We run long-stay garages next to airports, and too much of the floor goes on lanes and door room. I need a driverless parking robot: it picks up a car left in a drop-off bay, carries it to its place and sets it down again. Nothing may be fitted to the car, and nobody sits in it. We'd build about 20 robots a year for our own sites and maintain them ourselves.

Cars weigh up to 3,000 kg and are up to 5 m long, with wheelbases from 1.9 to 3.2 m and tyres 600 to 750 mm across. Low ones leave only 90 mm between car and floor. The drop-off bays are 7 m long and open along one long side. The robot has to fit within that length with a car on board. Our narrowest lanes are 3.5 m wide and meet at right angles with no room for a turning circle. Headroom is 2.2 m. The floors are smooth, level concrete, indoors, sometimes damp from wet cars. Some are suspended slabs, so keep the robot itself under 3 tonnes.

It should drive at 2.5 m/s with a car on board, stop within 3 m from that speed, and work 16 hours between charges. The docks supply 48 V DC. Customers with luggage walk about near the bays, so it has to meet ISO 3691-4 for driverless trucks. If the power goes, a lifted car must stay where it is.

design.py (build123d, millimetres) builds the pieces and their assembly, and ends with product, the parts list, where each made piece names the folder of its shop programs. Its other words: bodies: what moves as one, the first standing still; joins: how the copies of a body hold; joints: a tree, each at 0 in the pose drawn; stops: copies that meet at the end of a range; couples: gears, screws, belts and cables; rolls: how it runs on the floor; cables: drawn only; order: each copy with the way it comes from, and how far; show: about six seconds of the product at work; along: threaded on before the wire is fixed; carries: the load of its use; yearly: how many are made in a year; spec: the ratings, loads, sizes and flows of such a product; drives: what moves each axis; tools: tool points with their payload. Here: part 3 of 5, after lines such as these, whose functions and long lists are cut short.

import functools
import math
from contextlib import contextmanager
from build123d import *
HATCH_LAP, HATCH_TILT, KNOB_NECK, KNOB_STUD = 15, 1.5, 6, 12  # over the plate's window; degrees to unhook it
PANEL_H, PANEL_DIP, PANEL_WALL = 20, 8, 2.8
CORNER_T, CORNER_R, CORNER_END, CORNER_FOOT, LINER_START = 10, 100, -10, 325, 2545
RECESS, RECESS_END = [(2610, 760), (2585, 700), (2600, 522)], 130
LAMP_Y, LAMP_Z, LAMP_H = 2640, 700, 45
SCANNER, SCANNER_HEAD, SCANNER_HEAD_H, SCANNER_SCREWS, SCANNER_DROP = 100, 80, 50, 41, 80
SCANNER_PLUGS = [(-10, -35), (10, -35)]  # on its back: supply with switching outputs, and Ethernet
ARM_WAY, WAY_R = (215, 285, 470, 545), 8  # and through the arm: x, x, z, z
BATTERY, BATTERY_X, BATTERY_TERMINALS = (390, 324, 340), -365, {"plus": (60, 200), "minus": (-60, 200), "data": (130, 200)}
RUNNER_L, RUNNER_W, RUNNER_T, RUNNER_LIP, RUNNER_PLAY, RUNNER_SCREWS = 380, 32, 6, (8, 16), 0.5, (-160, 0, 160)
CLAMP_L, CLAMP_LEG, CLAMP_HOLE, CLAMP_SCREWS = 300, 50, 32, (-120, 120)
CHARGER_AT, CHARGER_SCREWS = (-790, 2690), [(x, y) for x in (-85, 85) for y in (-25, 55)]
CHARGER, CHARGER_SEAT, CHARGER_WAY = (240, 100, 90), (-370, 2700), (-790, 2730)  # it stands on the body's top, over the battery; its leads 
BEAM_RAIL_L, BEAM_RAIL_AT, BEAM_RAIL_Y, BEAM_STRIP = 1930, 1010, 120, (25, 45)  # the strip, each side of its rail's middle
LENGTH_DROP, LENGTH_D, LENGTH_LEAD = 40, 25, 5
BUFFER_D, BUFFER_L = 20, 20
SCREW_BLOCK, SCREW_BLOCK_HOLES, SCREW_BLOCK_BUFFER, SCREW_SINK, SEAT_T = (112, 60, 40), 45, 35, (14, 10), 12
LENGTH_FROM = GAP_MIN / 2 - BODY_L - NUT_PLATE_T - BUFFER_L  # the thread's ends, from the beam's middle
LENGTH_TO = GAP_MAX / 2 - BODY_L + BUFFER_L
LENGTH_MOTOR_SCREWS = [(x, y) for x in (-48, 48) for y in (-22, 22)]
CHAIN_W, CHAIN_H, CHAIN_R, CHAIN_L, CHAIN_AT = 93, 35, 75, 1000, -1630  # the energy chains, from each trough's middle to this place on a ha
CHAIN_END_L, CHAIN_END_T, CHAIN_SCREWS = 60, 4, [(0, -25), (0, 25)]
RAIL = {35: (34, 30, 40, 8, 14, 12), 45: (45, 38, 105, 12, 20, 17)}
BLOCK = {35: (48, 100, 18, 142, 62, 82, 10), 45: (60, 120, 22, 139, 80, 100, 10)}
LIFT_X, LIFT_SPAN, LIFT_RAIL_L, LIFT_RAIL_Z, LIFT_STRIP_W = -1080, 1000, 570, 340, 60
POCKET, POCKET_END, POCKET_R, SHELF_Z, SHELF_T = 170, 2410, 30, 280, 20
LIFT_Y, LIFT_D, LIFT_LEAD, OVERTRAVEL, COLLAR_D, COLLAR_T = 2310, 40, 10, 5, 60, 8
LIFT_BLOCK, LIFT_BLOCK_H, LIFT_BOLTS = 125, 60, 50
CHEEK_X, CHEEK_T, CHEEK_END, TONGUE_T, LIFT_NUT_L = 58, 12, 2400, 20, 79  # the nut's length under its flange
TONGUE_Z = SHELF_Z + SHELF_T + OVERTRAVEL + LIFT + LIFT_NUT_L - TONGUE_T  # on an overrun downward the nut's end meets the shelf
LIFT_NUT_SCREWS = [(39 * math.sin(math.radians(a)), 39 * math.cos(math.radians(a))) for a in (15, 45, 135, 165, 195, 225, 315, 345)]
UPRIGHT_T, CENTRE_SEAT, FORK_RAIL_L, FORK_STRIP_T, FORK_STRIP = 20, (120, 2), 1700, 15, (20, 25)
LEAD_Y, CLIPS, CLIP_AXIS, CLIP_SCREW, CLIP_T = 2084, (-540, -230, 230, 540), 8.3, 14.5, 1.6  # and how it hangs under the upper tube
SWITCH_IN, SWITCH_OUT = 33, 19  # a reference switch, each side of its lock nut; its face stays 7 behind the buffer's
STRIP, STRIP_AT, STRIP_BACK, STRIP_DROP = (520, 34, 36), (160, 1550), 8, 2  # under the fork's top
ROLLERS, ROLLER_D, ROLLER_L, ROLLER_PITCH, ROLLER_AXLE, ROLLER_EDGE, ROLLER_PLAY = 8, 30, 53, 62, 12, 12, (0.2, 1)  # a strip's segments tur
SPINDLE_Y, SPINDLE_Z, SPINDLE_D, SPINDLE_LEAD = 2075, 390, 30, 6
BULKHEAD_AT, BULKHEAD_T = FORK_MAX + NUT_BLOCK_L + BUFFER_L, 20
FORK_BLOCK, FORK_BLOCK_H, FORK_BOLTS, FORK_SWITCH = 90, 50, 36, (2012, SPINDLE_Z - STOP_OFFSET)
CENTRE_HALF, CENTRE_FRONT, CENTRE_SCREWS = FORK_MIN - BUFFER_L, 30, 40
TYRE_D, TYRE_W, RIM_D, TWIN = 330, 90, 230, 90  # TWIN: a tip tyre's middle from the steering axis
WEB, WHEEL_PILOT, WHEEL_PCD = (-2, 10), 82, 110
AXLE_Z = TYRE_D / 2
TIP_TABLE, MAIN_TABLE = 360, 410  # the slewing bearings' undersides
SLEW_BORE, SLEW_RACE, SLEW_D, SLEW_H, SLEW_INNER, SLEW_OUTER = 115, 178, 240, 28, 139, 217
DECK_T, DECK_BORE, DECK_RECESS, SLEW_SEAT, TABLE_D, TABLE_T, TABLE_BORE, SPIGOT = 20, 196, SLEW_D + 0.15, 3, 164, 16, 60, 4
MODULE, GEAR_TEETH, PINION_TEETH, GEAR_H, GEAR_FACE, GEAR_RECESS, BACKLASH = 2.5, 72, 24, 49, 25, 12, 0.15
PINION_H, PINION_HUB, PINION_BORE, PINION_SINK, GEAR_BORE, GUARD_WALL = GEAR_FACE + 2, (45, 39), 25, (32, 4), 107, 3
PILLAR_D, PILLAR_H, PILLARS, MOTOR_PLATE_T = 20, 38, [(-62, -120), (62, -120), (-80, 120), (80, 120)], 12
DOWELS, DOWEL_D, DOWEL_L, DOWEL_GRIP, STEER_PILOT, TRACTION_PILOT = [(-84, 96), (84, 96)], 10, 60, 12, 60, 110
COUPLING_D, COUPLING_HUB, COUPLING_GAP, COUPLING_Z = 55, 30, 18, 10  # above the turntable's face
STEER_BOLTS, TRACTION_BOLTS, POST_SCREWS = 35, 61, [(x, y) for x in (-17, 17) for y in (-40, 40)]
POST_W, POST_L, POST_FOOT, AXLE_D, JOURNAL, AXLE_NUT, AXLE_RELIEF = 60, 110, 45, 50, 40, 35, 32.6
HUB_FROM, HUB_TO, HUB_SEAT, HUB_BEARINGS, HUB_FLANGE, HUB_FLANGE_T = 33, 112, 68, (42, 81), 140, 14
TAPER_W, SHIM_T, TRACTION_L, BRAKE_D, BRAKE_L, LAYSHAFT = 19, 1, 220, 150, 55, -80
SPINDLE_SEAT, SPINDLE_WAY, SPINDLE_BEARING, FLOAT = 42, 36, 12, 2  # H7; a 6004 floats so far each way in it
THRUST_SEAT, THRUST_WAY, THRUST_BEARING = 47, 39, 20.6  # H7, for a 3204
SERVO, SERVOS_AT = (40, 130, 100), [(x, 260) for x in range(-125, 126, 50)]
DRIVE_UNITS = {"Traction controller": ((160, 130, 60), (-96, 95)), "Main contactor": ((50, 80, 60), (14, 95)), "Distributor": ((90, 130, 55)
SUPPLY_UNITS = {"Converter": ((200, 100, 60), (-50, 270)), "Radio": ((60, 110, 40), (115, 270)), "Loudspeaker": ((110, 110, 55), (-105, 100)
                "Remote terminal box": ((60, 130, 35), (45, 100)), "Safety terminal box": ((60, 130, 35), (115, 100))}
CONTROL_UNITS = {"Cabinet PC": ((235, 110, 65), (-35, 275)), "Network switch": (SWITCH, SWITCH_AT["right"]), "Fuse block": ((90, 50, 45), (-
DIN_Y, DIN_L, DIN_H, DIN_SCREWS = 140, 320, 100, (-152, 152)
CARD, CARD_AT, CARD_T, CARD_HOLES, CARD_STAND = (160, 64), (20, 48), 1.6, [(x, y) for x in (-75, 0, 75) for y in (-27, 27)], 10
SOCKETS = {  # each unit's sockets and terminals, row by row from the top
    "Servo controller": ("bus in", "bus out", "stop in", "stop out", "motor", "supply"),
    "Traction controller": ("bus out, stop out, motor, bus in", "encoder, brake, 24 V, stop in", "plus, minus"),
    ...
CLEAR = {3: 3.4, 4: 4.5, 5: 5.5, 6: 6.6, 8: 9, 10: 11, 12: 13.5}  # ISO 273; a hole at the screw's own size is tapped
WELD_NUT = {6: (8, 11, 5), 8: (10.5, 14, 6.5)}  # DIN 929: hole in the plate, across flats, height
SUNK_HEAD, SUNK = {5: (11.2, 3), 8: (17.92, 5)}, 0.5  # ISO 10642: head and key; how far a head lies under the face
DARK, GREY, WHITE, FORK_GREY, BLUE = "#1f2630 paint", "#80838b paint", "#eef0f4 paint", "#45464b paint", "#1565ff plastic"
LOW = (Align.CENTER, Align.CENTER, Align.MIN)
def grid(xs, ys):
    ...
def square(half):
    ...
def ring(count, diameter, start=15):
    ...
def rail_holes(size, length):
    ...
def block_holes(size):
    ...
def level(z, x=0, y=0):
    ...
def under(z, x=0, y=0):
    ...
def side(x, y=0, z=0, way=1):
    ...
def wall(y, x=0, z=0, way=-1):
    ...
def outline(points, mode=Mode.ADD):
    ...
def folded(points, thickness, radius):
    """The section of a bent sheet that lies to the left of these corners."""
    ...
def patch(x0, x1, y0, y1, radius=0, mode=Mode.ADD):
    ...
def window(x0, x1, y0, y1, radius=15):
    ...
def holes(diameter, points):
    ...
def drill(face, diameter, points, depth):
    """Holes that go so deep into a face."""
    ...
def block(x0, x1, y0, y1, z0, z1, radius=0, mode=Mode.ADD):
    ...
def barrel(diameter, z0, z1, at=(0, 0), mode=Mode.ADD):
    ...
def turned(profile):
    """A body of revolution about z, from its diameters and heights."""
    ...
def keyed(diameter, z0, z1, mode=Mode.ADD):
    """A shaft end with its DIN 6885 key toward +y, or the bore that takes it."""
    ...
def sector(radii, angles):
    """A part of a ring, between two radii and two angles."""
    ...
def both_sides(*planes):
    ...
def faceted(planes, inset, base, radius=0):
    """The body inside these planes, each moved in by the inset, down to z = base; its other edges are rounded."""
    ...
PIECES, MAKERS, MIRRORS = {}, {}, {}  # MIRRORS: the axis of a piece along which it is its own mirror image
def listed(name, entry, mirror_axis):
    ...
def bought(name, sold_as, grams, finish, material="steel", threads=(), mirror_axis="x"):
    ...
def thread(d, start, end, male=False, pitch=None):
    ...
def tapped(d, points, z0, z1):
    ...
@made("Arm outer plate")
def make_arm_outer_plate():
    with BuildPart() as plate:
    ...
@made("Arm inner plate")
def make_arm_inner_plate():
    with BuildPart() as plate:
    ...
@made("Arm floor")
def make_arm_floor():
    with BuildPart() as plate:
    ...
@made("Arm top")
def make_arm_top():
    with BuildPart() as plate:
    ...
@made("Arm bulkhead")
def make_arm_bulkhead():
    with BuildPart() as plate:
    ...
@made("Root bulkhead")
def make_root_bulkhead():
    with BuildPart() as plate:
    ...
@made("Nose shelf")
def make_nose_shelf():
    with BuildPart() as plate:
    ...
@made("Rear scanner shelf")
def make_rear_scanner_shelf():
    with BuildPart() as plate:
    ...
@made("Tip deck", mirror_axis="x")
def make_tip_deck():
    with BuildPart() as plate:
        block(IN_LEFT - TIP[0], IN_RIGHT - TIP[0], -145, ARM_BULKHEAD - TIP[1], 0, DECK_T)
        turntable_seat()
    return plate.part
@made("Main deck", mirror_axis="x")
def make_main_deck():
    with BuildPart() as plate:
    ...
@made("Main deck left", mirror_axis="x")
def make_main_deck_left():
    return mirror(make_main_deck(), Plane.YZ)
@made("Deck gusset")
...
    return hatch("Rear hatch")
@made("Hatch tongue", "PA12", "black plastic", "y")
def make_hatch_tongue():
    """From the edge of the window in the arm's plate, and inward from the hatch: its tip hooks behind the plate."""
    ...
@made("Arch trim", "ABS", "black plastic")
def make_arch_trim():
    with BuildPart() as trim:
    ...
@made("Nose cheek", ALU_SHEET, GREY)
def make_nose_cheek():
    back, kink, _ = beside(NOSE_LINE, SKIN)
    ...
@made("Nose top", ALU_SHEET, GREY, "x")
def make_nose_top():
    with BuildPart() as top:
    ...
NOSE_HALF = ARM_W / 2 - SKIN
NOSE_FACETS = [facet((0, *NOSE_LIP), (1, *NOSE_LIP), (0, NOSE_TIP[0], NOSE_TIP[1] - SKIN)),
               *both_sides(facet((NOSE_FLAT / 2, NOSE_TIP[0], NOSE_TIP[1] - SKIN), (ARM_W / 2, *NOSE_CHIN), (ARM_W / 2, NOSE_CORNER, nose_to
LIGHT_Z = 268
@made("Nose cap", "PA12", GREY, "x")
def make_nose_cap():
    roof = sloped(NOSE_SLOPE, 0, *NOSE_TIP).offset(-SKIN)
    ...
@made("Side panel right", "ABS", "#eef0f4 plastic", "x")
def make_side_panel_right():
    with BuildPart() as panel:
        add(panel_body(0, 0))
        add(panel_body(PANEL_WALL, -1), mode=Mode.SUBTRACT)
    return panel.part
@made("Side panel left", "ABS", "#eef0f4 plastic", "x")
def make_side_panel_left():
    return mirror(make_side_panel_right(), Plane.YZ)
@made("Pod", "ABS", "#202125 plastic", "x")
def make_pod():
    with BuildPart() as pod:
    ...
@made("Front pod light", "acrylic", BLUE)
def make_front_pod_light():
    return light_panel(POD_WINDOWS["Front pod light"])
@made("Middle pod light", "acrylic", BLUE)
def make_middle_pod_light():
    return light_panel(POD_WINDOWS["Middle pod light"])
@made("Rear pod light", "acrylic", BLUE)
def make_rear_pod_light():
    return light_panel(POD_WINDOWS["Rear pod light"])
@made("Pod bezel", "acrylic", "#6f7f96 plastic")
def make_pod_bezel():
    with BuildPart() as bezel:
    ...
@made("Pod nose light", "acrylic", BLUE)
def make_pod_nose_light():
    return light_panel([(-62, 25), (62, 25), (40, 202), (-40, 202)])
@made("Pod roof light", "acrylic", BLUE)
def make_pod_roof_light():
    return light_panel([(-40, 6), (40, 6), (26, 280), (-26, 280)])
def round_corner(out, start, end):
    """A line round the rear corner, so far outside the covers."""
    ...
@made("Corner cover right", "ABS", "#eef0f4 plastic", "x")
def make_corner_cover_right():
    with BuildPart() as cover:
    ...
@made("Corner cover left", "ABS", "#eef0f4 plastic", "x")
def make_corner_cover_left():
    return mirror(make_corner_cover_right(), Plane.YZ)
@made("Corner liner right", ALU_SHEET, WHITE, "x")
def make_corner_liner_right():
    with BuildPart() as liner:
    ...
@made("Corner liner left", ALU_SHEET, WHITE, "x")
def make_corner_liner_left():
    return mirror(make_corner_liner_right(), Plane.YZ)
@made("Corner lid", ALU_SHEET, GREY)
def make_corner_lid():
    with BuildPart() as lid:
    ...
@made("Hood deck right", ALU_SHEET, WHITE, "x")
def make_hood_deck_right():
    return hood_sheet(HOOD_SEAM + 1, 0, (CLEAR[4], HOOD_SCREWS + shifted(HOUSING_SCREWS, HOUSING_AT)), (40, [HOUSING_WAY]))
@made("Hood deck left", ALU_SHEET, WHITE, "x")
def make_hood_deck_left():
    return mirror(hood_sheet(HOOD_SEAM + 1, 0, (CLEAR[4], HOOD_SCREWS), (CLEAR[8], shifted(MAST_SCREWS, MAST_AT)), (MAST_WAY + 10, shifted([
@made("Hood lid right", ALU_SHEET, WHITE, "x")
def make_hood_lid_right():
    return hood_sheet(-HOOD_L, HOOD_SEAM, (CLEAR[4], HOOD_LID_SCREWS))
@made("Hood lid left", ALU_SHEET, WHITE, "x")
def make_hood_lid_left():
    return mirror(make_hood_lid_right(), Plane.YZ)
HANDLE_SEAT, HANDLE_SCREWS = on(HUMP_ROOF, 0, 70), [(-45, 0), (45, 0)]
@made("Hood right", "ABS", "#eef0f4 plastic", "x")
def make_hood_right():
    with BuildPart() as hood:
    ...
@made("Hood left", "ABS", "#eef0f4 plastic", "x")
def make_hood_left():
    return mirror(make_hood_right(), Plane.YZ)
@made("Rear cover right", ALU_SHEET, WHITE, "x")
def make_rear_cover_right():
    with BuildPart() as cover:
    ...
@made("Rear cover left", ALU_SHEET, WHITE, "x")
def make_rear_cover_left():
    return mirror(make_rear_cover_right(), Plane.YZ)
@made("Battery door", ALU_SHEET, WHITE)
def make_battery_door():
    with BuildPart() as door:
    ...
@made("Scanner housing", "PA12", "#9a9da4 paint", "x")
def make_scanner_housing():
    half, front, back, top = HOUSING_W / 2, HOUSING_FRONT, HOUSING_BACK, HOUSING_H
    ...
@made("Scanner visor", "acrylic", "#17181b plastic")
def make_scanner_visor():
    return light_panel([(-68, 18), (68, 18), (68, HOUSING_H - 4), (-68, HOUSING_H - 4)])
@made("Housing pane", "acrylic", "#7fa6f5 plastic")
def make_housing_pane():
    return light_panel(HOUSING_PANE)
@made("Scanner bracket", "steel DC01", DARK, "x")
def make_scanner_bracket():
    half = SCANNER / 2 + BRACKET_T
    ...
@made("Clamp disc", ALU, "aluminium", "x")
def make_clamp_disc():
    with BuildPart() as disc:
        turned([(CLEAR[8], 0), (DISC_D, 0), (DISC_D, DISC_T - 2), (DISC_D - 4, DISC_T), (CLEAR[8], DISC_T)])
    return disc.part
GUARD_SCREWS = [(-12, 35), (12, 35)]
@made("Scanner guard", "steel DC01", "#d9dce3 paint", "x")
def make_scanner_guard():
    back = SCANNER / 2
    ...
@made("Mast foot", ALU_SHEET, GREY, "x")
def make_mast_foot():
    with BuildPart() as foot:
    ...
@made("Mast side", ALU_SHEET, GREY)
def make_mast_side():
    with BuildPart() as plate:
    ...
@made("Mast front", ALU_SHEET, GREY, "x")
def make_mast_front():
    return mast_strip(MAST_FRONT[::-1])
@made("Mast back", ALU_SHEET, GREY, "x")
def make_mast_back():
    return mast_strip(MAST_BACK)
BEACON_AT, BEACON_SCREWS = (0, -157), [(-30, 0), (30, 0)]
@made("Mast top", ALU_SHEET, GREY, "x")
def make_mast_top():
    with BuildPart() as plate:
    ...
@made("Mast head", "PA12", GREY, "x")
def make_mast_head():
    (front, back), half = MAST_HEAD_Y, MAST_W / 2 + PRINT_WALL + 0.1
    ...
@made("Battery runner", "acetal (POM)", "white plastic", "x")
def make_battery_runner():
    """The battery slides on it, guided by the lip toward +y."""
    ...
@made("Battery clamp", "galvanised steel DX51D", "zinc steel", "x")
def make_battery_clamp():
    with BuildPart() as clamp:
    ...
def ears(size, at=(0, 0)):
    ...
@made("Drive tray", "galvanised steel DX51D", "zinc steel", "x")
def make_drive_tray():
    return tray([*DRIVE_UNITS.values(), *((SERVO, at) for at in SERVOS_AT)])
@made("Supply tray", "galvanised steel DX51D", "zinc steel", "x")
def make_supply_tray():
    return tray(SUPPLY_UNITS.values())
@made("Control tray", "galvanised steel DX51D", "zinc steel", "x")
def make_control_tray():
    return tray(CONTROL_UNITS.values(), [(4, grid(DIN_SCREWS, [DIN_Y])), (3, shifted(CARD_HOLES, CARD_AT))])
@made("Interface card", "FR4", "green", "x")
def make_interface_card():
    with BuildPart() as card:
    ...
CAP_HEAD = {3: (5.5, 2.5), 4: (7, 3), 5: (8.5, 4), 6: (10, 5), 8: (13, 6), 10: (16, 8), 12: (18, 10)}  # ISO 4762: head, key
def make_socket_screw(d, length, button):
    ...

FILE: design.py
def cap(d, length, button=False, finish="blackened steel"):
    name = f"{'Button' if button else 'Cap'} screw M{d}x{length}"
    if name not in PIECES:
        listed(name, {"bought": f"{'ISO7380' if button else 'ISO4762'} M{d}x{length}", "finish": finish}, "x")(lambda: make_socket_screw(d, length, button))
    return name


def button(d, length, finish="zinc steel"):
    return cap(d, length, True, finish)


def make_sunk_screw(d, length):
    head, key = SUNK_HEAD[d]
    with BuildPart() as screw:
        turned([(0, -length), (d, -length), (d, (d - head) / 2), (head, 0), (0, 0)])
        with BuildSketch():
            RegularPolygon(key / 2, 6, major_radius=False)
        extrude(amount=-0.4 * d, mode=Mode.SUBTRACT)
    return screw.part


def sunk(d, length):
    name = f"Countersunk screw M{d}x{length}"
    if name not in PIECES:
        listed(name, {"bought": f"ISO10642 M{d}x{length}", "finish": "blackened steel"}, "x")(lambda: make_sunk_screw(d, length))
    return name


@listed("Set screw M5x10", {"bought": "ISO4026 M5x10", "finish": "blackened steel"}, "x")
def make_set_screw():
    with BuildPart() as screw:
        turned([(0, -10), (3.8, -10), (5, -9.4), (5, 0), (0, 0)])
        with BuildSketch():
            RegularPolygon(1.25, 6, major_radius=False)
        extrude(amount=-3.9, mode=Mode.SUBTRACT)
    return screw.part


def pin(d, z0, z1):
    with BuildPart() as part:
        turned([(0, z0), (d - 2, z0), (d, z0 + 1), (d, z1 - 1), (d - 2, z1), (0, z1)])
    return part.part


@listed("Dowel", {"bought": f"ISO2338 {DOWEL_D}x{DOWEL_L}"}, "x")
def make_dowel():
    return pin(DOWEL_D, 0, DOWEL_L)


@listed("Tapping screw", {"bought": "TAPPING 4.2x13"}, "x")
def make_tapping_screw():
    with BuildPart() as screw:
        turned([(0, -13), (0.8, -13), (4.2, -9.6), (4.2, 0), (8, 0), (8, 2), (5.2, 3.5), (0, 3.5)])
        block(-2, 2, -0.5, 0.5, 2, 4, mode=Mode.SUBTRACT)
        block(-0.5, 0.5, -2, 2, 2, 4, mode=Mode.SUBTRACT)
    return screw.part


def sleeve(bore, diameter, z0, z1):
    with BuildPart() as part:
        turned([(bore, z0), (diameter, z0), (diameter, z1), (bore, z1)])
    return part.part


@bought("Large washer", "large washer ISO 7093 M8", 6, "blackened steel")
def make_large_washer():
    return sleeve(8.4, 24, 0, 2)


@bought("Shaft washer", "large washer ISO 7093 M10", 12, "blackened steel")
def make_shaft_washer():
    return sleeve(10.5, 30, 0, 2.5)


@bought("Panel boss", "bonding boss M6, 24 x 17", 12, "aluminium", "aluminium", tapped(6, [(0, 0)], 0, 14))
def make_panel_boss():
    with BuildPart() as boss:
        turned([(6, 0), (14, 0), (14, PANEL_H - PANEL_WALL - 2), (24, PANEL_H - PANEL_WALL - 2), (24, PANEL_H - PANEL_WALL), (0, PANEL_H - PANEL_WALL), (0, 14), (6, 14)])
    return boss.part


@bought("Star knob", "captive star knob 32, DIN 6336, necked stud M6 x 12", 15, "black plastic", "PA6", [thread(6, (0, 0, -KNOB_NECK), (0, 0, -KNOB_STUD), True)])
def make_star_knob():
    with BuildPart() as knob:
        with BuildSketch(level(11)):
            Circle(16)
            holes(10, ring(6, 35, 0))
        extrude(amount=10)
        barrel(14, 0, 11)
        barrel(4.5, -KNOB_NECK, 0)
        barrel(6, -KNOB_STUD, -KNOB_NECK)
    return knob.part


@bought("Hood handle", "bow handle 90, brass inserts M5", 40, "#3a3c42 plastic", "PA6", tapped(5, HANDLE_SCREWS, 0, 10))
def make_hood_handle():
    with BuildPart() as handle:
        block(-55, 55, -12, 12, 0, 24, 8)
        block(-34, 34, -12, 12, 0, 16, mode=Mode.SUBTRACT)
        drill(under(0), 5, HANDLE_SCREWS, 10)
    return handle.part


@bought("Buffer", "rubber buffer 20 x 20, one stud M6 x 10", 14, "black rubber", "rubber NR on a steel stud", [thread(6, (0, 0, 0), (0, 0, -10), True)])
def make_buffer():
    with BuildPart() as buffer:
        turned([(0, -10), (6, -10), (6, 0), (BUFFER_D, 0), (BUFFER_D, BUFFER_L, 2), (0, BUFFER_L)])
    return buffer.part


def snap_profile(panel):
    """A grommet's outside: how far it stands out from the hole's edge, and at what height."""
    catch = -panel - 0.2
    return [(-0.75, catch - 3), (0.4, catch), (-0.15, catch), (-0.15, 0), (3, 0), (3, 3)]


def make_cable_bush(hole, panel):
    profile = [(hole + 2 * out, z) for out, z in snap_profile(panel)]
    with BuildPart() as bush:
        turned([(hole - 4, profile[0][1]), *profile, (hole - 4, profile[-1][1], 2)])
    return bush.part


def make_cable_frame(width, height, panel):
    profile = snap_profile(panel)
    rim = lambda out, z: RectangleRounded(width + 2 * out, height + 2 * out, WAY_R + out, mode=Mode.PRIVATE).face().moved(Pos(0, 0, z))
    rims, bore = [rim(*step) for step in profile], [rim(-2, z) for _, z in (profile[0], profile[-1])]
    with BuildPart() as frame:
        for pair in zip(rims[::2], rims[1::2]):
            loft(pair, ruled=True)
        loft(bore, ruled=True, mode=Mode.SUBTRACT)
    return frame.part


def grommet(panel, *hole):
    size = " x ".join(f"{v:g}" for v in hole)
    name = f"Cable {'bush' if len(hole) == 1 else 'frame'} {size} in {panel}"
    if name not in PIECES:
        maker = make_cable_bush if len(hole) == 1 else make_cable_frame
        bought(name, f"snap-in cable grommet for a hole of {size} in a panel of {panel}", 8, "black plastic", "PA6")(functools.partial(maker, *hole, panel))
    return name


@bought("Cable clip", "cushioned steel cable clamp for one lead of 12, screw M5", 8, "zinc steel", mirror_axis="y")
def make_cable_clip():
    with BuildPart() as clip:
        block(0, CLIP_SCREW + 6, -6, 6, 0, CLIP_T)
        with BuildSketch(wall(0, z=CLIP_AXIS + 0.1)):
            Circle(CLIP_AXIS)
            Circle(6.1, mode=Mode.SUBTRACT)
        extrude(amount=6, both=True)
        drill(level(CLIP_T), 5.3, [(CLIP_SCREW, 0)], CLIP_T)
    return clip.part


ENERGY_CHAIN = "energy chain, 77 x 25 inside, bend radius 75, 1000 long, with two end brackets and their tie combs"


@bought("Energy chain end", ENERGY_CHAIN, 90, "black plastic", "PA6-GF30", mirror_axis="y")
def make_energy_chain_end():
    """The links go on toward +x; the leads are tied to the comb."""
    x, y = CHAIN_END_L / 2, CHAIN_W / 2
    with BuildPart() as bracket:
        block(-x, x, -y, y, 0, CHAIN_H)
        block(-x, x, 8 - y, y - 8, CHAIN_END_T, CHAIN_H, mode=Mode.SUBTRACT)
        with Locations((-x - 8, 0, 0)), GridLocations(1, 12, 1, 6):
            Box(16, 7, CHAIN_END_T, align=LOW)
        drill(level(CHAIN_END_T), CLEAR[6], CHAIN_SCREWS, CHAIN_END_T)
    return bracket.part


def weld_nut(d, grams):
    hole, flats, height = WELD_NUT[d]

    @bought(f"Weld nut M{d}", f"hexagon weld nut DIN 929 M{d}", grams, DARK, "mild steel S235", tapped(d, [(0, 0)], -0.7, height))
    def make_weld_nut():
        with BuildPart() as nut:
            with BuildSketch():
                RegularPolygon(flats / 2, 6, major_radius=False)
            extrude(amount=height)
            barrel(hole - 0.2, -0.7, 0)
            drill(level(height), d, [(0, 0)], height + 0.7)
        return nut.part


weld_nut(6, 3)
weld_nut(8, 6)


@bought("Card standoff", "hexagon standoff M3 x 10, male and female", 2, "brass", "brass", [thread(3, (0, 0, 0), (0, 0, -6), True), *tapped(3, [(0, 0)], CARD_STAND, 3)])
def make_card_standoff():
    with BuildPart() as standoff:
        with BuildSketch():
            RegularPolygon(2.75, 6, major_radius=False)
        extrude(amount=CARD_STAND)
        barrel(3, -6, 0)
        drill(level(CARD_STAND), 3, [(0, 0)], CARD_STAND - 3)
    return standoff.part


def lock_nut(size, d, pitch, outside, width, grams):
    @bought(f"Lock nut {size}", f"shaft nut with nylon locking ring, {size}, M{d} x {pitch}", grams, "bright steel", threads=[thread(d, (0, 0, 0), (0, 0, width), pitch=pitch)])
    def make_lock_nut():
        with BuildPart() as nut:
            turned([(d, 0), (outside - 6, 0), (outside, 2), (outside, width), (d, width)])
            with PolarLocations(outside / 2, 4):
                Box(4, 5, 2 * width + 2, mode=Mode.SUBTRACT)
        return nut.part


lock_nut("GUK20", 20, 1, 32, 9.6, 27)
lock_nut("GUK30", 30, 1.5, 44, 10.9, 50)
lock_nut("GUK35", 35, 1.5, 50, 11, 65)


# ================================================================ bought: bearings and guides
def bearing(name, sold_as, bore, race, outside, width, grams):
    bought(f"{name} inner ring", sold_as, round(0.4 * grams), "ground steel", "bearing steel")(lambda: sleeve(bore, race, 0, width))
    bought(f"{name} outer ring", sold_as, round(0.6 * grams), "ground steel", "bearing steel")(lambda: sleeve(race + 0.1, outside, 0, width))


bearing("Spindle bearing", "BEARING 6004", 20, 27, SPINDLE_SEAT, SPINDLE_BEARING, 69)
for axis_name in ("Fork", "Length"):
    bearing(f"{axis_name} thrust bearing", "double-row angular contact bearing 3204-2RS, 20 x 47 x 20.6", 20, 33, THRUST_SEAT, THRUST_BEARING, 160)
bearing("Lift thrust bearing", "double-row angular contact bearing 3306-2RS, 30 x 72 x 30.2", 30, 51, 72, 30.2, 530)

HUB_BEARING = "taper roller bearing 32008, 40 x 68 x 19"
HUB_BEARING_BORE = 40  # bore
HUB_BEARING_OD = 68  # outside diameter
HUB_BEARING_T = 19  # width in all, back to back
HUB_BEARING_B = 19  # width of the inner ring
HUB_BEARING_CW = 14.5  # width of the outer ring
HUB_BEARING_RI = 1  # inner ring: corner radius at the back, smallest
HUB_BEARING_RO = 1.0  # outer ring: corner radius at the back, smallest
HUB_BEARING_ROLLER = 6.6  # roller diameter, middle
HUB_BEARING_N = 22  # rollers
HUB_BEARING_ANGLE = 13.856  # outer raceway from the axis
HUB_BEARING_LEAN = 12.358  # roller axis from the shaft's axis
HUB_BEARING_APEX = -114.304  # height where the cones meet
HUB_BEARING_S = 126.157  # from there to the roller's middle

@bought("Hub bearing outer ring", HUB_BEARING, 89, "ground steel", "bearing steel 100Cr6")
def make_hub_bearing_outer_ring():
    slope = math.tan(math.radians(HUB_BEARING_ANGLE))
    with BuildPart() as ring:
        Cylinder(HUB_BEARING_OD / 2, HUB_BEARING_CW, align=(Align.CENTER, Align.CENTER, Align.MIN))
        fillet(ring.edges().filter_by(GeomType.CIRCLE).sort_by(Axis.Z)[0], HUB_BEARING_RO)
        Cone(0.04 - HUB_BEARING_APEX * slope, 0.04 + (HUB_BEARING_CW - HUB_BEARING_APEX) * slope, HUB_BEARING_CW, align=(Align.CENTER, Align.CENTER, Align.MIN), mode=Mode.SUBTRACT)
    return ring.part


@bought("Hub bearing inner ring", HUB_BEARING, 181, "ground steel", "bearing steel 100Cr6 ring and rollers, pressed steel cage")
def make_hub_bearing_inner_ring():
    half = math.radians(HUB_BEARING_ANGLE - HUB_BEARING_LEAN)  # the roller's own taper
    slope = math.tan(math.radians(HUB_BEARING_LEAN) - half)
    long = 0.68 * HUB_BEARING_B
    low, high = HUB_BEARING_T - 0.87 * HUB_BEARING_B, HUB_BEARING_T - 0.19 * HUB_BEARING_B  # the raceway lies between two ribs
    r_low, r_high = (low - HUB_BEARING_APEX) * slope + 0.05, (high - HUB_BEARING_APEX) * slope + 0.05
    cage = (HUB_BEARING_BORE + HUB_BEARING_OD) / 4 + 0.2 * HUB_BEARING_ROLLER
    flare = 0.41 * HUB_BEARING_B * math.tan(math.radians(HUB_BEARING_LEAN))
    with BuildPart() as ring:
        with Locations((0, 0, (low + high) / 2)):
            Cone(cage - flare, cage + flare, 0.82 * HUB_BEARING_B)
            Cone(cage - flare - 0.12 * HUB_BEARING_ROLLER, cage + flare - 0.12 * HUB_BEARING_ROLLER, 0.82 * HUB_BEARING_B, mode=Mode.SUBTRACT)
        with Locations(*[Rot(0, 0, 360 * k / HUB_BEARING_N) * Pos(0, 0, HUB_BEARING_APEX) * Rot(0, HUB_BEARING_LEAN, 0) * Pos(0, 0, HUB_BEARING_S) for k in range(HUB_BEARING_N)]):
            Cone((HUB_BEARING_S - long / 2) * math.tan(half), (HUB_BEARING_S + long / 2) * math.tan(half), long)
        with BuildSketch(Plane.XZ):
            Polygon((HUB_BEARING_BORE / 2, HUB_BEARING_T - HUB_BEARING_B), (r_low + 0.12 * HUB_BEARING_ROLLER, HUB_BEARING_T - HUB_BEARING_B), (r_low + 0.12 * HUB_BEARING_ROLLER, low), (r_low, low), (r_high, high),
                    (r_high + 0.35 * HUB_BEARING_ROLLER, high), (r_high + 0.35 * HUB_BEARING_ROLLER, HUB_BEARING_T), (HUB_BEARING_BORE / 2, HUB_BEARING_T), align=None)
        revolve(axis=Axis.Z)
        fillet(ring.edges().filter_by(GeomType.CIRCLE).group_by(Axis.Z)[-1].sort_by(SortBy.RADIUS)[0], HUB_BEARING_RI)
    return ring.part


@bought("Hub shim", "shim ring DIN 988 40 x 50, graded in steps of 0.05", 6, "bright steel")
def make_hub_shim():
    """Drawn at its nominal size; each hub is measured, and takes the one from 1 to 1.8 that leaves 0.02 to 0.1 of end play."""
    return sleeve(JOURNAL + 0.1, 50, 0, SHIM_T)


@bought("Roller axle", f"hardened and ground shaft 12 h6, {STRIP[0]} long", 460, "ground steel", "bearing steel")
def make_roller_axle():
    return pin(ROLLER_AXLE, -STRIP[0] / 2, STRIP[0] / 2)


@bought("Hub seal", "shaft seal 50 x 68 x 7, NBR", 25, "black rubber", "rubber NBR")
def make_hub_seal():
    return sleeve(AXLE_D, HUB_SEAT, 0, 7)


SLEWING = "bolted crossed roller bearing 115 x 240 x 28, static 135 kN"
SLEW_SINK = 8.6


@bought("Slewing outer ring", SLEWING, 3971, "ground steel", "bearing steel")
def make_slewing_outer_ring():
    with BuildPart() as outer:
        add(sleeve(SLEW_RACE + 0.2, SLEW_D, 0, SLEW_H))
        drill(under(0), CLEAR[8], ring(12, SLEW_OUTER), SLEW_H)
        drill(under(0), 14, ring(12, SLEW_OUTER), SLEW_SINK)
    return outer.part


@bought("Slewing inner ring", SLEWING, 2829, "ground steel", "bearing steel", tapped(8, ring(12, SLEW_INNER), SLEW_H, 0))
def make_slewing_inner_ring():
    with BuildPart() as inner:
        add(sleeve(SLEW_BORE, SLEW_RACE, 0, SLEW_H))
        drill(under(0), 8, ring(12, SLEW_INNER), SLEW_H)
    return inner.part


def rail_section(size, play):
    width, height = RAIL[size][:2]
    w, waist = width / 2 + play, 0.37 * width + play
    half = [(w, 0), (w, 0.45 * height), (waist, 0.58 * height), (waist, 0.68 * height), (w, 0.8 * height), (w, height + play)]
    outline(half + [(-y, z) for y, z in half[::-1]])


def profile_rail(name, size, length, grams_a_metre, kind="profile rail"):
    width, height, _, screw, head, sink = RAIL[size]

    @bought(name, f"{kind} {size}, {length} long, ends chamfered", round(grams_a_metre * length / 1000), "ground steel", "bearing steel")
    def make_rail():
        with BuildPart() as rail:
            with BuildSketch(Plane.YZ):
                rail_section(size, 0)
            extrude(amount=length / 2, both=True)
            lead_in = Box(length, width, height, align=LOW, mode=Mode.PRIVATE)
            add(lead_in.chamfer(1, None, [e for e in lead_in.edges() if abs(e.center().X) > 1 and e.center().Z > 1]), mode=Mode.INTERSECT)
            with Locations(*((x, y, height) for x, y in rail_holes(size, length))):
                CounterBoreHole(CLEAR[screw] / 2, head / 2, sink)
        return rail.part


def guide_block(size, sold_as, grams, is_tapped):
    height, width, flange, length, _, across, screw = BLOCK[size]
    body = across / 2 - CAP_HEAD[screw][0] / 2 - 1

    @bought(f"Guide block {size}", sold_as, grams, "ground steel", "bearing steel", tapped(screw, block_holes(size), height, height - flange) * is_tapped)
    def make_guide_block():
        with BuildPart() as carriage:
            block(-length / 2, length / 2, -body, body, 0.16 * height, height - 2)
            block(16 - length / 2, length / 2 - 16, -width / 2, width / 2, height - flange, height)
            with BuildSketch(Plane.YZ):
                rail_section(size, 0.05)
            extrude(amount=length / 2, both=True, mode=Mode.SUBTRACT)
            drill(level(height), screw if is_tapped else CLEAR[screw], block_holes(size), flange)
        return carriage.part


profile_rail("Beam rail", 45, BEAM_RAIL_L, 10400)
profile_rail("Lift rail", 45, LIFT_RAIL_L, 10400)
profile_rail("Fork rail", 35, FORK_RAIL_L, 6300, "roller profile rail")
guide_block(35, "long flanged roller carriage with wipers for profile rail 35, C 75 kN, C0 155 kN", 2150, is_tapped=True)
guide_block(45, "flanged carriage with wipers for profile rail 45", 2790, is_tapped=False)


# ================================================================ bought: screws and nuts of the slides
def flanged_nut(bore, body, length, flange, flange_t, flats, screws, screw):
    """The flange seats on z = 0, the body points to -z."""
    with BuildPart() as nut:
        turned([(bore, flange_t - length), (body, flange_t - length), (body, 0), (flange, 0), (flange, flange_t), (bore, flange_t)])
        block(-flats / 2, flats / 2, -flange, flange, -length, length, mode=Mode.INTERSECT)
        drill(level(flange_t), CLEAR[screw], screws, flange_t)
    return nut.part


def length_screw(hand, lead):
    sold_as, length = f"ball screw and nut 25 x 5, {hand} hand, ends machined", LENGTH_TO - LENGTH_FROM
    nut_seat = length + SCREW_BLOCK[2]

    @bought(f"{hand.title()} length screw", sold_as, 3450, "bright steel", "bearing steel", [thread(LENGTH_D, (0, 0, 0), (0, 0, length), True, lead), thread(20, (0, 0, nut_seat - 1.6), (0, 0, nut_seat + 12), True, 1)])
    def make_length_screw():
        with BuildPart() as screw:
            barrel(LENGTH_D, -FLOAT, nut_seat - THRUST_BEARING)
            barrel(20, -FLOAT - SPINDLE_BEARING, nut_seat + 12)
            barrel(14, 35 - LENGTH_FROM, 0)
            keyed(14, 5 - LENGTH_FROM, 35 - LENGTH_FROM)
        return screw.part

    @bought(f"{hand.title()} length nut", sold_as, 350, "grey steel", "bearing steel", [thread(LENGTH_D, (0, 0, 10), (0, 0, -41), False, lead)])
    def make_length_nut():
        return flanged_nut(LENGTH_D, 40, 51, 62, 10, 48, LENGTH_NUT_SCREWS, 6)


length_screw("right", LENGTH_LEAD)
length_screw("left", LENGTH_LEAD)
LIFT_SCREW = "ball screw and nut 40 x 10, ends machined, 52.9 kN"
LIFT_FLANGE = 14
LIFT_THREAD = TONGUE_Z + TONGUE_T + LIFT_FLANGE + OVERTRAVEL - SHELF_Z  # it ends at the stop collar
LIFT_END = LIFT_THREAD + COLLAR_T + 13


@bought("Lift screw", LIFT_SCREW, 2750, "bright steel", "bearing steel",
        [thread(LIFT_D, (0, 0, 0), (0, 0, LIFT_THREAD), True, LIFT_LEAD), thread(30, (0, 0, -43), (0, 0, -29), True, 1.5), thread(30, (0, 0, LIFT_END - 15), (0, 0, LIFT_END), True, 1.5)])
def make_lift_screw():
    with BuildPart() as screw:
        barrel(LIFT_D, 0, LIFT_THREAD)
        barrel(30, -43, LIFT_END)
        barrel(25, -LIFT_BLOCK_H, 0)
        keyed(20, -LIFT_BLOCK_H - 35, -LIFT_BLOCK_H)
    return screw.part


@bought("Lift nut", LIFT_SCREW, 1471, "grey steel", "bearing steel", [thread(LIFT_D, (0, 0, LIFT_FLANGE), (0, 0, -LIFT_NUT_L), False, LIFT_LEAD)])
def make_lift_nut():
    return flanged_nut(LIFT_D, 63, LIFT_NUT_L + LIFT_FLANGE, 93, LIFT_FLANGE, 70, LIFT_NUT_SCREWS, 8)


SPINDLE = "lead screw Tr30 x 6 with bronze flanged nut, ends machined"
SPINDLE_END = BULKHEAD_AT + BULKHEAD_T


@bought("Fork spindle", SPINDLE, 3000, "bright steel", "steel", [thread(SPINDLE_D, (0, 0, CENTRE_HALF + 2), (0, 0, SPINDLE_END), True, SPINDLE_LEAD), thread(20, (0, 0, SPINDLE_END + 19), (0, 0, SPINDLE_END + 32), True, 1)])
def make_fork_spindle():
    with BuildPart() as spindle:
        barrel(SPINDLE_D, CENTRE_HALF + 2, SPINDLE_END)
        barrel(26, CENTRE_HALF - FLOAT, SPINDLE_END)
        barrel(20, CENTRE_HALF - FLOAT - SPINDLE_BEARING, SPINDLE_END + 32)
        barrel(14, SPINDLE_END, SPINDLE_END + FORK_BLOCK_H)
        keyed(14, SPINDLE_END + FORK_BLOCK_H, SPINDLE_END + FORK_BLOCK_H + 30)
    return spindle.part


@bought("Fork nut", SPINDLE, 330, "bronze", "phosphor bronze", [thread(SPINDLE_D, (0, 0, 12), (0, 0, -34), False, SPINDLE_LEAD)])
def make_fork_nut():
    return flanged_nut(SPINDLE_D, 38, 46, 62, 12, 62, ring(4, 50, 45), 6)


# ================================================================ bought: motors and gearboxes
MOTOR = "#2a2c31 paint"


def hollow_output(diameter, bore, z0, z1):
    with BuildPart() as output:
        barrel(diameter, z0, z1)
        keyed(bore, z0, z1, Mode.SUBTRACT)
    return output.part


FORK_MOTOR = "servo gear motor 48 V 750 W, planetary gearbox 8:1, hollow shaft 14, spring brake 2 N m at the motor, absolute encoder"
FORK_SOCKET = (160, 48)  # along the motor, and out from its axis


@bought("Fork motor", FORK_MOTOR, 4600, MOTOR, "aluminium")
def make_fork_motor():
    with BuildPart() as case:
        block(-FORK_BLOCK / 2, FORK_BLOCK / 2, -FORK_BLOCK / 2, FORK_BLOCK / 2, 0, 10, 6)
        barrel(80, 10, 185)
        barrel(72, 185, 215)
        block(-13, 13, 0, FORK_SOCKET[1], FORK_SOCKET[0] - 13, FORK_SOCKET[0] + 13, 3)
        barrel(30.1, 0, 35, mode=Mode.SUBTRACT)
        drill(level(10), CLEAR[8], square(FORK_BOLTS), 10)
    return case.part


@bought("Fork motor output", FORK_MOTOR, 200, "bright steel")
def make_fork_motor_output():
    return hollow_output(30, 14, 0, 35)


LIFT_MOTOR = "servo gear motor 48 V 1 kW, angle gearbox 20:1, hollow shaft 20, spring brake 4 N m at the motor, absolute encoder"


@bought("Lift motor", LIFT_MOTOR, 9500, MOTOR, "aluminium")
def make_lift_motor():
    with BuildPart() as case:
        block(-LIFT_BLOCK / 2, LIFT_BLOCK / 2, -LIFT_BLOCK / 2, LIFT_BLOCK / 2, 0, 12, 8)
        barrel(100, 12, 100)
        with BuildSketch(wall(0, z=56, way=1)):
            Circle(39)
        extrude(amount=120)
        with BuildSketch(wall(120, z=56, way=1)):
            RectangleRounded(80, 80, 9)
        extrude(amount=150)
        with BuildSketch(wall(270, z=56, way=1)):
            Circle(36)
        extrude(amount=35)
        barrel(45.1, 0, 40, mode=Mode.SUBTRACT)
        drill(level(12), CLEAR[10], square(LIFT_BOLTS), 12)
    return case.part


@bought("Lift motor output", LIFT_MOTOR, 390, "bright steel")
def make_lift_motor_output():
    return hollow_output(45, 20, 0, 40)


LENGTH_MOTOR = "servo gear motor 48 V 400 W, bevel gearbox 3:1, hollow shaft 14, brake, absolute encoder"


@bought("Length motor", LENGTH_MOTOR, 3600, MOTOR, "aluminium")
def make_length_motor():
    with BuildPart() as case:
        block(-55, 55, -35, 35, LENGTH_DROP - 8, LENGTH_DROP, 6)
        block(-35, 35, -35, 35, -35, 35, 4)
        with BuildSketch(wall(35, way=1)):
            RectangleRounded(60, 60, 7)
        extrude(amount=150)
        drill(side(35), 30.1, [(0, 0)], 70)
        drill(level(LENGTH_DROP), CLEAR[5], LENGTH_MOTOR_SCREWS, 8)
    return case.part


@bought("Length motor output", LENGTH_MOTOR, 300, "bright steel")
def make_length_motor_output():
    return hollow_output(30, 14, -35, 35)


STEER_MOTOR = "servo gear motor 48 V 400 W, planetary gearbox 64:1, shaft 25, absolute encoder"
PINION_Z = SLEW_SEAT + GEAR_H - GEAR_FACE - 1  # above the deck's underside
MOTOR_Z = DECK_T + PILLAR_H + MOTOR_PLATE_T
SHAFT_END, SHAFT_COLLAR = PINION_Z - MOTOR_Z + PINION_SINK[1] + 0.5, PINION_Z - MOTOR_Z + PINION_HUB[1]


@bought("Steering motor", STEER_MOTOR, 3800, MOTOR, "aluminium")
def make_steering_motor():
    with BuildPart() as case:
        block(-42, 42, -42, 42, 0, 10, 5)
        barrel(STEER_PILOT - 0.02, -4, 0)
        barrel(80, 10, 92)
        block(-30, 30, -30, 30, 92, 175, 7)
        barrel(54, 175, 198)
        block(-38, 38, -10, 10, 100, 124, 3)  # sockets
        barrel(30.1, -4, 30, mode=Mode.SUBTRACT)
        drill(level(10), CLEAR[6], square(STEER_BOLTS), 10)
    return case.part


@bought("Steering motor shaft", STEER_MOTOR, 320, "bright steel", threads=tapped(10, [(0, 0)], SHAFT_END, SHAFT_END + 22))
def make_steering_motor_shaft():
    with BuildPart() as shaft:
        keyed(PINION_BORE, SHAFT_END, SHAFT_COLLAR)
        barrel(30, SHAFT_COLLAR, 30)
        drill(under(SHAFT_END), 10, [(0, 0)], 22)
    return shaft.part


TRACTION = "synchronous servo motor 48 V 4.5 kW, 3500 rpm, 12.3 N m"
BRAKE_SCREWS, ENCODER_SCREWS = ring(3, 132, 90), [(-36, 0), (36, 0)]
MOTOR_SEAT, COUPLING_TOP = SLEW_H - SLEW_SEAT + MOTOR_Z, COUPLING_Z + 2 * COUPLING_HUB + COUPLING_GAP  # above the turntable's face


@bought("Traction stator", TRACTION, 14000, MOTOR, "aluminium", tapped(6, BRAKE_SCREWS, TRACTION_L, TRACTION_L - 16))
def make_traction_stator():
    with BuildPart() as stator:
        block(-74, 74, -74, 74, 0, 14, 12)
        turned([(24.1, -4), (TRACTION_PILOT - 0.02, -4), (TRACTION_PILOT - 0.02, 0), (148, 0), (148, TRACTION_L, 2), (24.1, TRACTION_L), (24.1, TRACTION_L - 35), (91, TRACTION_L - 35), (91, 35), (24.1, 35)])
        block(-35, 35, -110, -60, 110, 190, 5)  # terminal box
        drill(level(14), 24.1, [(0, 0)], 14)
        drill(level(14), CLEAR[8], square(TRACTION_BOLTS), 14)
        drill(level(TRACTION_L), 6, BRAKE_SCREWS, 16)
    return stator.part


@bought("Traction rotor", TRACTION, 7000, "bright steel")
def make_traction_rotor():
    end = COUPLING_TOP - MOTOR_SEAT
    with BuildPart() as rotor:
        keyed(24, end - COUPLING_HUB, end)
        barrel(24, end, TRACTION_L)
        barrel(90, 36, TRACTION_L - 36)
        keyed(20, TRACTION_L, TRACTION_L + 22)
        barrel(10, TRACTION_L, TRACTION_L + BRAKE_L + 15)
    return rotor.part


COUPLING = "jaw coupling 55 x 78, 60 N m, both bores 24 with keyways"
JAW_R, JAW_ANGLE = 16, 30


@bought("Coupling hub", COUPLING, 480, "blackened steel")
def make_coupling_hub():
    with BuildPart() as hub:
        with BuildSketch(level(COUPLING_HUB)):
            for k in range(4):
                sector((JAW_R, COUPLING_D / 2), (90 * k + (45 - JAW_ANGLE) / 2, 90 * k + (45 + JAW_ANGLE) / 2))
        extrude(amount=COUPLING_GAP - 2)
        barrel(COUPLING_D, 0, COUPLING_HUB)
        keyed(24, 0, COUPLING_HUB, Mode.SUBTRACT)
    return hub.part


@bought("Coupling spider", COUPLING, 20, "#d0202a plastic", "TPU")
def make_coupling_spider():
    with BuildPart() as spider:
        with BuildSketch():
            for k in range(8):
                sector((JAW_R - 2, COUPLING_D / 2), (45 * k - (45 - JAW_ANGLE) / 2, 45 * k + (45 - JAW_ANGLE) / 2))
            Circle(JAW_R - 0.2)
            Circle(JAW_R - 3, mode=Mode.SUBTRACT)
        extrude(amount=COUPLING_GAP)
    return spider.part


BRAKE = "spring-applied brake 40 N m, 24 V, bore 20, 150 x 55"


@bought("Traction brake", BRAKE, 4300, "zinc steel", threads=tapped(4, ENCODER_SCREWS, BRAKE_L, BRAKE_L - 10))
def make_traction_brake():
    with BuildPart() as brake:
        turned([(117, 0), (BRAKE_D, 0), (BRAKE_D, BRAKE_L, 2), (38, BRAKE_L), (38, 10.1), (117, 10.1)])
        drill(level(BRAKE_L), CLEAR[6], BRAKE_SCREWS, BRAKE_L)
        drill(level(BRAKE_L), 4, ENCODER_SCREWS, 10)
    return brake.part


@bought("Traction brake disc", BRAKE, 400, "#6b5b45 plastic")
def make_traction_brake_disc():
    with BuildPart() as disc:
        turned([(0, 0.1), (115, 0.1), (115, 10), (36, 10), (36, 22), (0, 22)])
        keyed(20, 0, 22, Mode.SUBTRACT)
    return disc.part


@bought("Traction encoder", "hollow-shaft encoder 24 V, 1024 pulses, 58 x 36, bore 10", 200, "aluminium", "aluminium")
def make_traction_encoder():
    with BuildPart() as encoder:
        block(-42, 42, -10, 10, 0, 2, 4)
        barrel(58, 0, 36)
        drill(under(0), 10.1, [(0, 0)], 18)
        drill(level(2), CLEAR[4], ENCODER_SCREWS, 2)
    return encoder.part


WHEEL_GEARBOX = "spur and bevel wheel gearbox 20:1, 700 N m, 1400 N m in an emergency stop, wheel load 20 kN"
GEARBOX_AXLE = AXLE_Z - MAIN_TABLE + TABLE_T  # below its top face


@bought("Wheel gearbox", WHEEL_GEARBOX, 18000, "#15161a paint", "ductile iron", tapped(12, POST_SCREWS, 0, -30), "y")
def make_wheel_gearbox():
    with BuildPart() as case:
        turned([(0, -12), (120, -12), (120, 0), (TABLE_BORE - 0.03, 0), (TABLE_BORE - 0.03, 9), (TABLE_BORE - 2, 10), (0, 10)])  # flange and spigot
        block(LAYSHAFT - 72, 62, -72, 72, -56, -10, 60)  # the spur pair
        with BuildSketch(side(-145, z=GEARBOX_AXLE)):  # the bevel pair
            outline([(-40, -GEARBOX_AXLE - 30), (-78, -78, 60), (78, -78, 60), (40, -GEARBOX_AXLE - 30)])
        extrude(amount=93)
        with BuildSketch(side(-52, z=GEARBOX_AXLE)):
            Circle(55)
        extrude(amount=34)
        drill(side(-18, z=GEARBOX_AXLE), 70.1, [(0, 0)], 90)
        drill(side(LAYSHAFT - 8, z=GEARBOX_AXLE), 132, [(0, 0)], 25)
        drill(level(-20), 130, [(LAYSHAFT, 0)], 26)
        drill(level(-20), 26.1, [(LAYSHAFT, 0)], -GEARBOX_AXLE - 63)
        drill(level(10), 36.1, [(0, 0)], 54)
        drill(Plane.XY, 12, POST_SCREWS, 30)
    return case.part


@bought("Wheel gearbox input", WHEEL_GEARBOX, 600, "bright steel")
def make_wheel_gearbox_input():
    with BuildPart() as shaft:
        barrel(32, -44, -20)  # the spur pinion
        barrel(36, -20, TABLE_T + COUPLING_Z)
        keyed(24, TABLE_T + COUPLING_Z, TABLE_T + COUPLING_Z + COUPLING_HUB)
    return shaft.part


@bought("Wheel gearbox layshaft", WHEEL_GEARBOX, 2700, "bright steel")
def make_wheel_gearbox_layshaft():
    with BuildPart() as shaft:
        turned([(0, GEARBOX_AXLE + 45), (18, GEARBOX_AXLE + 45), (26, GEARBOX_AXLE + 65), (26, -44), (127, -44), (127, -22), (0, -22)])
    return shaft.part


@bought("Wheel gearbox output", WHEEL_GEARBOX, 6800, "bright steel", threads=tapped(12, ring(6, WHEEL_PCD, 30), WEB[0], WEB[0] - 14))
def make_wheel_gearbox_output():
    with BuildPart() as hub:
        turned([(0, LAYSHAFT - 32), (130, LAYSHAFT - 32), (130, LAYSHAFT - 13.5), (90, LAYSHAFT - 9.5), (70, LAYSHAFT - 9.5), (70, WEB[0] - 14), (HUB_FLANGE, WEB[0] - 14), (HUB_FLANGE, WEB[0]), (WHEEL_PILOT - 0.1, WEB[0]), (WHEEL_PILOT - 0.1, 13), (WHEEL_PILOT - 2, 14), (0, 14)])
        drill(level(WEB[0]), 12, ring(6, WHEEL_PCD, 30), 14)
    return hub.part


@bought("Tyre", "cast polyurethane tyre 330 x 90, bonded to a rim of 230, 2200 kg", 4300, "#1b1b1e plastic", "polyurethane")
def make_tyre():
    half, bore = TYRE_W / 2, RIM_D + 0.1
    with BuildPart() as tyre:
        turned([(bore, -half), (RIM_D + 14, -half), (TYRE_D, 4 - half, 16), (TYRE_D, half - 4, 16), (RIM_D + 14, half), (bore, half)])
    return tyre.part


# ================================================================ bought: sensors, lamps and switches
HALF_SCANNER = SCANNER / 2
SCANNER_THREADS = [*tapped(4, square(SCANNER_SCREWS), HALF_SCANNER, HALF_SCANNER - 10), *(thread(8, (way * HALF_SCANNER, 0, 0), (way * (HALF_SCANNER - 12), 0, 0)) for way in (-1, 1)),
                   *(thread(5, (x, HALF_SCANNER, z), (x, HALF_SCANNER - 10, z)) for x, z in GUARD_SCREWS)]
LASERS = {"Scanner": "laser scanner 24 V 8 W, 270 degrees, Ethernet",
          "Safety scanner": "safety laser scanner 24 V 8 W, 270 degrees, PL d, protective field 4 m, two OSSD outputs, Ethernet"}


def make_scanner():
    with BuildPart() as scanner:
        block(-HALF_SCANNER, HALF_SCANNER, -HALF_SCANNER, HALF_SCANNER, -HALF_SCANNER, HALF_SCANNER, 6)
        block(-35, 35, -HALF_SCANNER - 1, 1.5 - HALF_SCANNER, -35, 30, mode=Mode.SUBTRACT)  # display
        drill(level(HALF_SCANNER), 4, square(SCANNER_SCREWS), 10)
        for way in (-1, 1):
            drill(side(way * HALF_SCANNER, way=way), 8, [(0, 0)], 12)
        drill(wall(HALF_SCANNER, way=1), 5, GUARD_SCREWS, 10)
        drill(wall(HALF_SCANNER, way=1), 14, SCANNER_PLUGS, 6)
    return scanner.part


def make_scanner_optics():
    top = HALF_SCANNER + SCANNER_HEAD_H
    with BuildPart() as head:
        turned([(0, HALF_SCANNER), (66, HALF_SCANNER), (66, HALF_SCANNER + 10), (76, top - 12), (SCANNER_HEAD, top - 12), (SCANNER_HEAD, top, 5), (0, top)])
    return head.part


for laser, laser_type in LASERS.items():
    bought(laser, laser_type, 900, "#2c47b8 paint", "aluminium", SCANNER_THREADS)(make_scanner)
    bought(f"{laser} optics", laser_type, 200, "#101114 plastic", "PC")(make_scanner_optics)

ANTENNA, ANTENNA_STUD = "low wireless LAN antenna for 2.4 and 5 GHz, stud M12 x 1 with nut, coaxial lead", 12


@bought("Antenna", ANTENNA, 70, "#eef0f4 plastic", "ABS", [thread(12, (0, 0, 0), (0, 0, -ANTENNA_STUD), True, 1)])
def make_antenna():
    with BuildPart() as antenna:
        turned([(0, -ANTENNA_STUD), (12, -ANTENNA_STUD), (12, 0), (48, 0), (44, 30, 10), (0, 30)])
    return antenna.part


@bought("Antenna nut", ANTENNA, 4, "nickel", "brass", [thread(12, (0, 0, 0), (0, 0, 4), False, 1)])
def make_antenna_nut():
    with BuildPart() as nut:
        with BuildSketch():
            RegularPolygon(8.5, 6, major_radius=False)
            holes(12, [(0, 0)])
        extrude(amount=4)
    return nut.part


@bought("Nose light", "LED strip in a flexible diffuser, blue, 24 V 5 W, self-adhesive", 40, BLUE, "silicone")
def make_nose_light():
    with BuildPart() as strip:
        add(faceted([*NOSE_FACETS, level(LIGHT_Z + 3), *both_sides(side(NOSE_HALF - 10))], -5, LIGHT_Z - 8))
        add(faceted(NOSE_FACETS, 0, 0), mode=Mode.SUBTRACT)
    return strip.part


@bought("Corner lamp", "curved LED signal lamp, 24 V 4 W, self-adhesive", 120, "#c9d6e2 plastic", "PC", mirror_axis="z")
def make_corner_lamp():
    with BuildPart() as lamp:
        with BuildSketch():
            folded(round_corner(8, LAMP_Y, RECESS_END + 30), 8, CORNER_R)
        extrude(amount=LAMP_H / 2, both=True)
    return lamp.part


@bought("Pod lamp", "LED module, blue, 24 V 6 W, self-adhesive", 60, "white plastic", "PC")
def make_pod_lamp():
    with BuildPart() as lamp:
        block(-60, 60, -20, 20, 0, 14, 6)
    return lamp.part


@bought("Beacon", "LED beacon, blue, 24 V 6 W, brass inserts M5", 180, BLUE, "PC", tapped(5, BEACON_SCREWS, 0, 10))
def make_beacon():
    with BuildPart() as beacon:
        turned([(0, 0), (96, 0), (96, 12), (88, 12), (84, 48, 14), (0, 48)])
        drill(under(0), 5, BEACON_SCREWS, 10)
    return beacon.part


STOP = "emergency stop button 22 mm, 40 mm head, twist release, with yellow collar"
NECK = [thread(22, (0, 0, 0), (0, 0, -13), True, 1.5)]
NECK_NUT = [thread(22, (0, 0, 0), (0, 0, -13), False, 1.5)]


@bought("Stop button", STOP, 20, "#f2c400 plastic", "PA6", NECK)
def make_stop_button():
    with BuildPart() as body:
        turned([(0, -13), (22, -13), (22, 0), (56, 0), (56, 6), (38, 24), (0, 24)])
    return body.part


@bought("Stop button head", STOP, 14, "#d0202a plastic", "PA6")
def make_stop_button_head():
    with BuildPart() as head:
        turned([(0, 24), (18, 24), (18, 29), (40, 29), (40, 44, 6), (0, 44)])
    return head.part


def switch_block(width, length, depth):
    with BuildPart() as body:
        barrel(32, -13, 0)
        block(-width / 2, width / 2, -length / 2, length / 2, -depth, -13, 3)
        drill(Plane.XY, 22, [(0, 0)], 13)
    return body.part


@bought("Stop contacts", "contact block with fixing ring, 2 NC, 10 A", 35, "grey plastic", "PA6", NECK_NUT)
def make_stop_contacts():
    return switch_block(34, 24, 42)


@bought("Isolator knob", "rotary handle 22 mm for a battery isolator", 40, "#d0202a plastic", "PA6", NECK)
def make_isolator_knob():
    with BuildPart() as knob:
        turned([(0, -13), (22, -13), (22, 0), (64, 0), (60, 10), (0, 10)])
        block(-7, 7, -30, 30, 10, 28, 5)
    return knob.part


@bought("Isolator", "battery isolator switch 48 V 300 A", 350, "black plastic", "PA6", NECK_NUT)
def make_isolator():
    return switch_block(66, 66, 70)


@bought("Reference switch", "inductive proximity switch M12 x 1, 24 V, range 10 on all metals, with lock nut", 30, "nickel", "brass", [thread(12, (0, 0, 0), (0, 0, -SWITCH_IN), True, 1)])
def make_reference_switch():
    with BuildPart() as switch:
        barrel(12, -SWITCH_IN, SWITCH_OUT)
        with BuildSketch():
            RegularPolygon(8.5, 6, major_radius=False)
        extrude(amount=4)
    return switch.part


# ================================================================ bought: supply and controls
BATTERY_SCREWS = grid(CLAMP_SCREWS, [CLAMP_HOLE - RUNNER_T])


@bought("Battery", "lithium-ion battery 48 V 200 Ah, steel case with handle, protection circuit, thermistors and CAN port", 68000, "#3b4a5c paint",
        threads=[thread(8, (x, BATTERY[1] / 2, z), (x, BATTERY[1] / 2 - 16, z)) for x, z in BATTERY_SCREWS])
def make_battery():
    """Turned round, it stands out by its handle, and the clamp doesn't go on."""
    width, depth, height = BATTERY
    with BuildPart() as pack:
        with BuildSketch(level(110)):
            patch(-80, 80, depth / 2 - 30, depth / 2 + 58, 20)
            window(-64, 64, depth / 2 - 14, depth / 2 + 42, 6)
        extrude(amount=20)
        block(-width / 2, width / 2, -depth / 2, depth / 2, 0, height, 8)
        with Locations(*((x, depth / 2, z) for x, z in BATTERY_TERMINALS.values())):
            Box(36, 16, 36)
        drill(wall(depth / 2, way=1), 8, BATTERY_SCREWS, 16)
    return pack.part


@bought("Charging contacts", "sprung charging collector, 2 poles, 48 V 200 A", 1500, "copper", "copper")
def make_charging_contacts():
    with BuildPart() as collector:
        block(-100, 100, -40, 70, 0, 12, 8)
        for x in (-36, 36):
            block(x - 25, x + 25, -30, 60, 12, 42, 6)
        drill(level(12), CLEAR[4], CHARGER_SCREWS, 12)
    return collector.part


SOCKET_DEPTH = 8


def sockets(name, width, height):
    """Each socket of a unit, with its place and its size on the face."""
    rows = [row.split(", ") for row in SOCKETS[name]]
    return {label: ((width * ((i + 0.5) / len(row) - 0.5), height * (0.5 - (j + 0.5) / len(rows))), (min(width / len(row) - 4, 24), min(height / len(rows) - 6, 24)))
            for j, row in enumerate(rows) for i, label in enumerate(row)}


def cut_sockets(name, width, height, depth):
    for at, size in sockets(name, width, height).values():
        with Locations((*at, depth - SOCKET_DEPTH)):
            Box(*size, SOCKET_DEPTH, align=LOW, mode=Mode.SUBTRACT)


def cased_unit(name, size, sold_as, grams, finish):
    width, height, depth = size

    @bought(name, sold_as, grams, finish, "aluminium")
    def make_unit():
        with BuildPart() as unit:
            block(-width / 2, width / 2, -height / 2, height / 2, 0, depth, 3)
            block(-12, 12, -height / 2 - 14, height / 2 + 14, 0, 3, 4)
            drill(level(3), CLEAR[4], ears(size), 3)
            cut_sockets(name, *size)
        return unit.part


cased_unit("Servo controller", SERVO, "servo controller 48 V 30 A, 90 A peak, EtherCAT, safe torque off, brake output", 550, "#4a4f57 paint")
cased_unit("Charger", CHARGER, "isolated DC charger 1.5 kW, 48 V in, 40 to 60 V out, set to the battery's charging curve", 3000, "aluminium")
UNITS = {**DRIVE_UNITS, **SUPPLY_UNITS, **CONTROL_UNITS}
for unit_name, *data in (("Traction controller", "servo controller 48 V 300 A, EtherCAT, safe torque off, brake output", 2200, "aluminium"),
                         ("Main contactor", "main contactor 48 V 400 A, coil 24 V with suppressor", 650, "black plastic"),
                         ("Main fuse", "fuse 200 A 80 V in its holder", 200, "#c8801e plastic"),
                         ("Converter", "DC converter 48 V to 24 V, 500 W, two decoupled inputs, fused outputs", 1200, "aluminium"),
                         ("Radio", "wireless LAN client with antenna socket, 24 V 5 W", 400, "#5a6068 paint"),
                         ("Network switch", "Ethernet switch, 8 ports, 24 V 4 W", 350, "#3d6a94 paint"),
                         ("Fuse block", "fuse block 24 V 20 A, 7 fused outputs", 200, "grey plastic"),
                         ("Loudspeaker", "network loudspeaker with amplifier 24 V 10 W", 600, "black plastic"),
                         ("Remote terminal box", "EtherCAT box 24 V, 8 plugs for inputs and outputs of 0.5 A", 350, "black plastic"),
                         ("Safety terminal box", "remote module of the safety controller, 24 V, PL e, 12 safe inputs, 8 safe outputs", 350, "#f2c400 plastic"),
                         ("Distributor", "DC distribution unit 48 V 150 A on EtherCAT: precharge relay, charge contactor with voltage sensing, CAN port, 7 branch fuses", 1100, "grey plastic"),
                         ("Cabinet PC", "compact cabinet PC 24 V 40 W", 1300, "#c4c7cb paint")):
    cased_unit(unit_name, UNITS[unit_name][0], *data)

DIN_SECTION = [(-17.5, 6.5), (-13.5, 6.5), (-13.5, 0), (13.5, 0), (13.5, 6.5), (17.5, 6.5), (17.5, 7.5), (12.5, 7.5), (12.5, 1), (-12.5, 1), (-12.5, 7.5), (-17.5, 7.5)]  # EN 60715, 35 x 7.5


@bought("Top-hat rail", "top-hat rail 35 x 7.5, 320 long", 100, "zinc steel")
def make_top_hat_rail():
    with BuildPart() as rail:
        with BuildSketch(Plane.YZ):
            outline(DIN_SECTION)
        extrude(amount=DIN_L / 2, both=True)
        drill(level(1), CLEAR[4], grid(DIN_SCREWS, [0]), 1)
    return rail.part
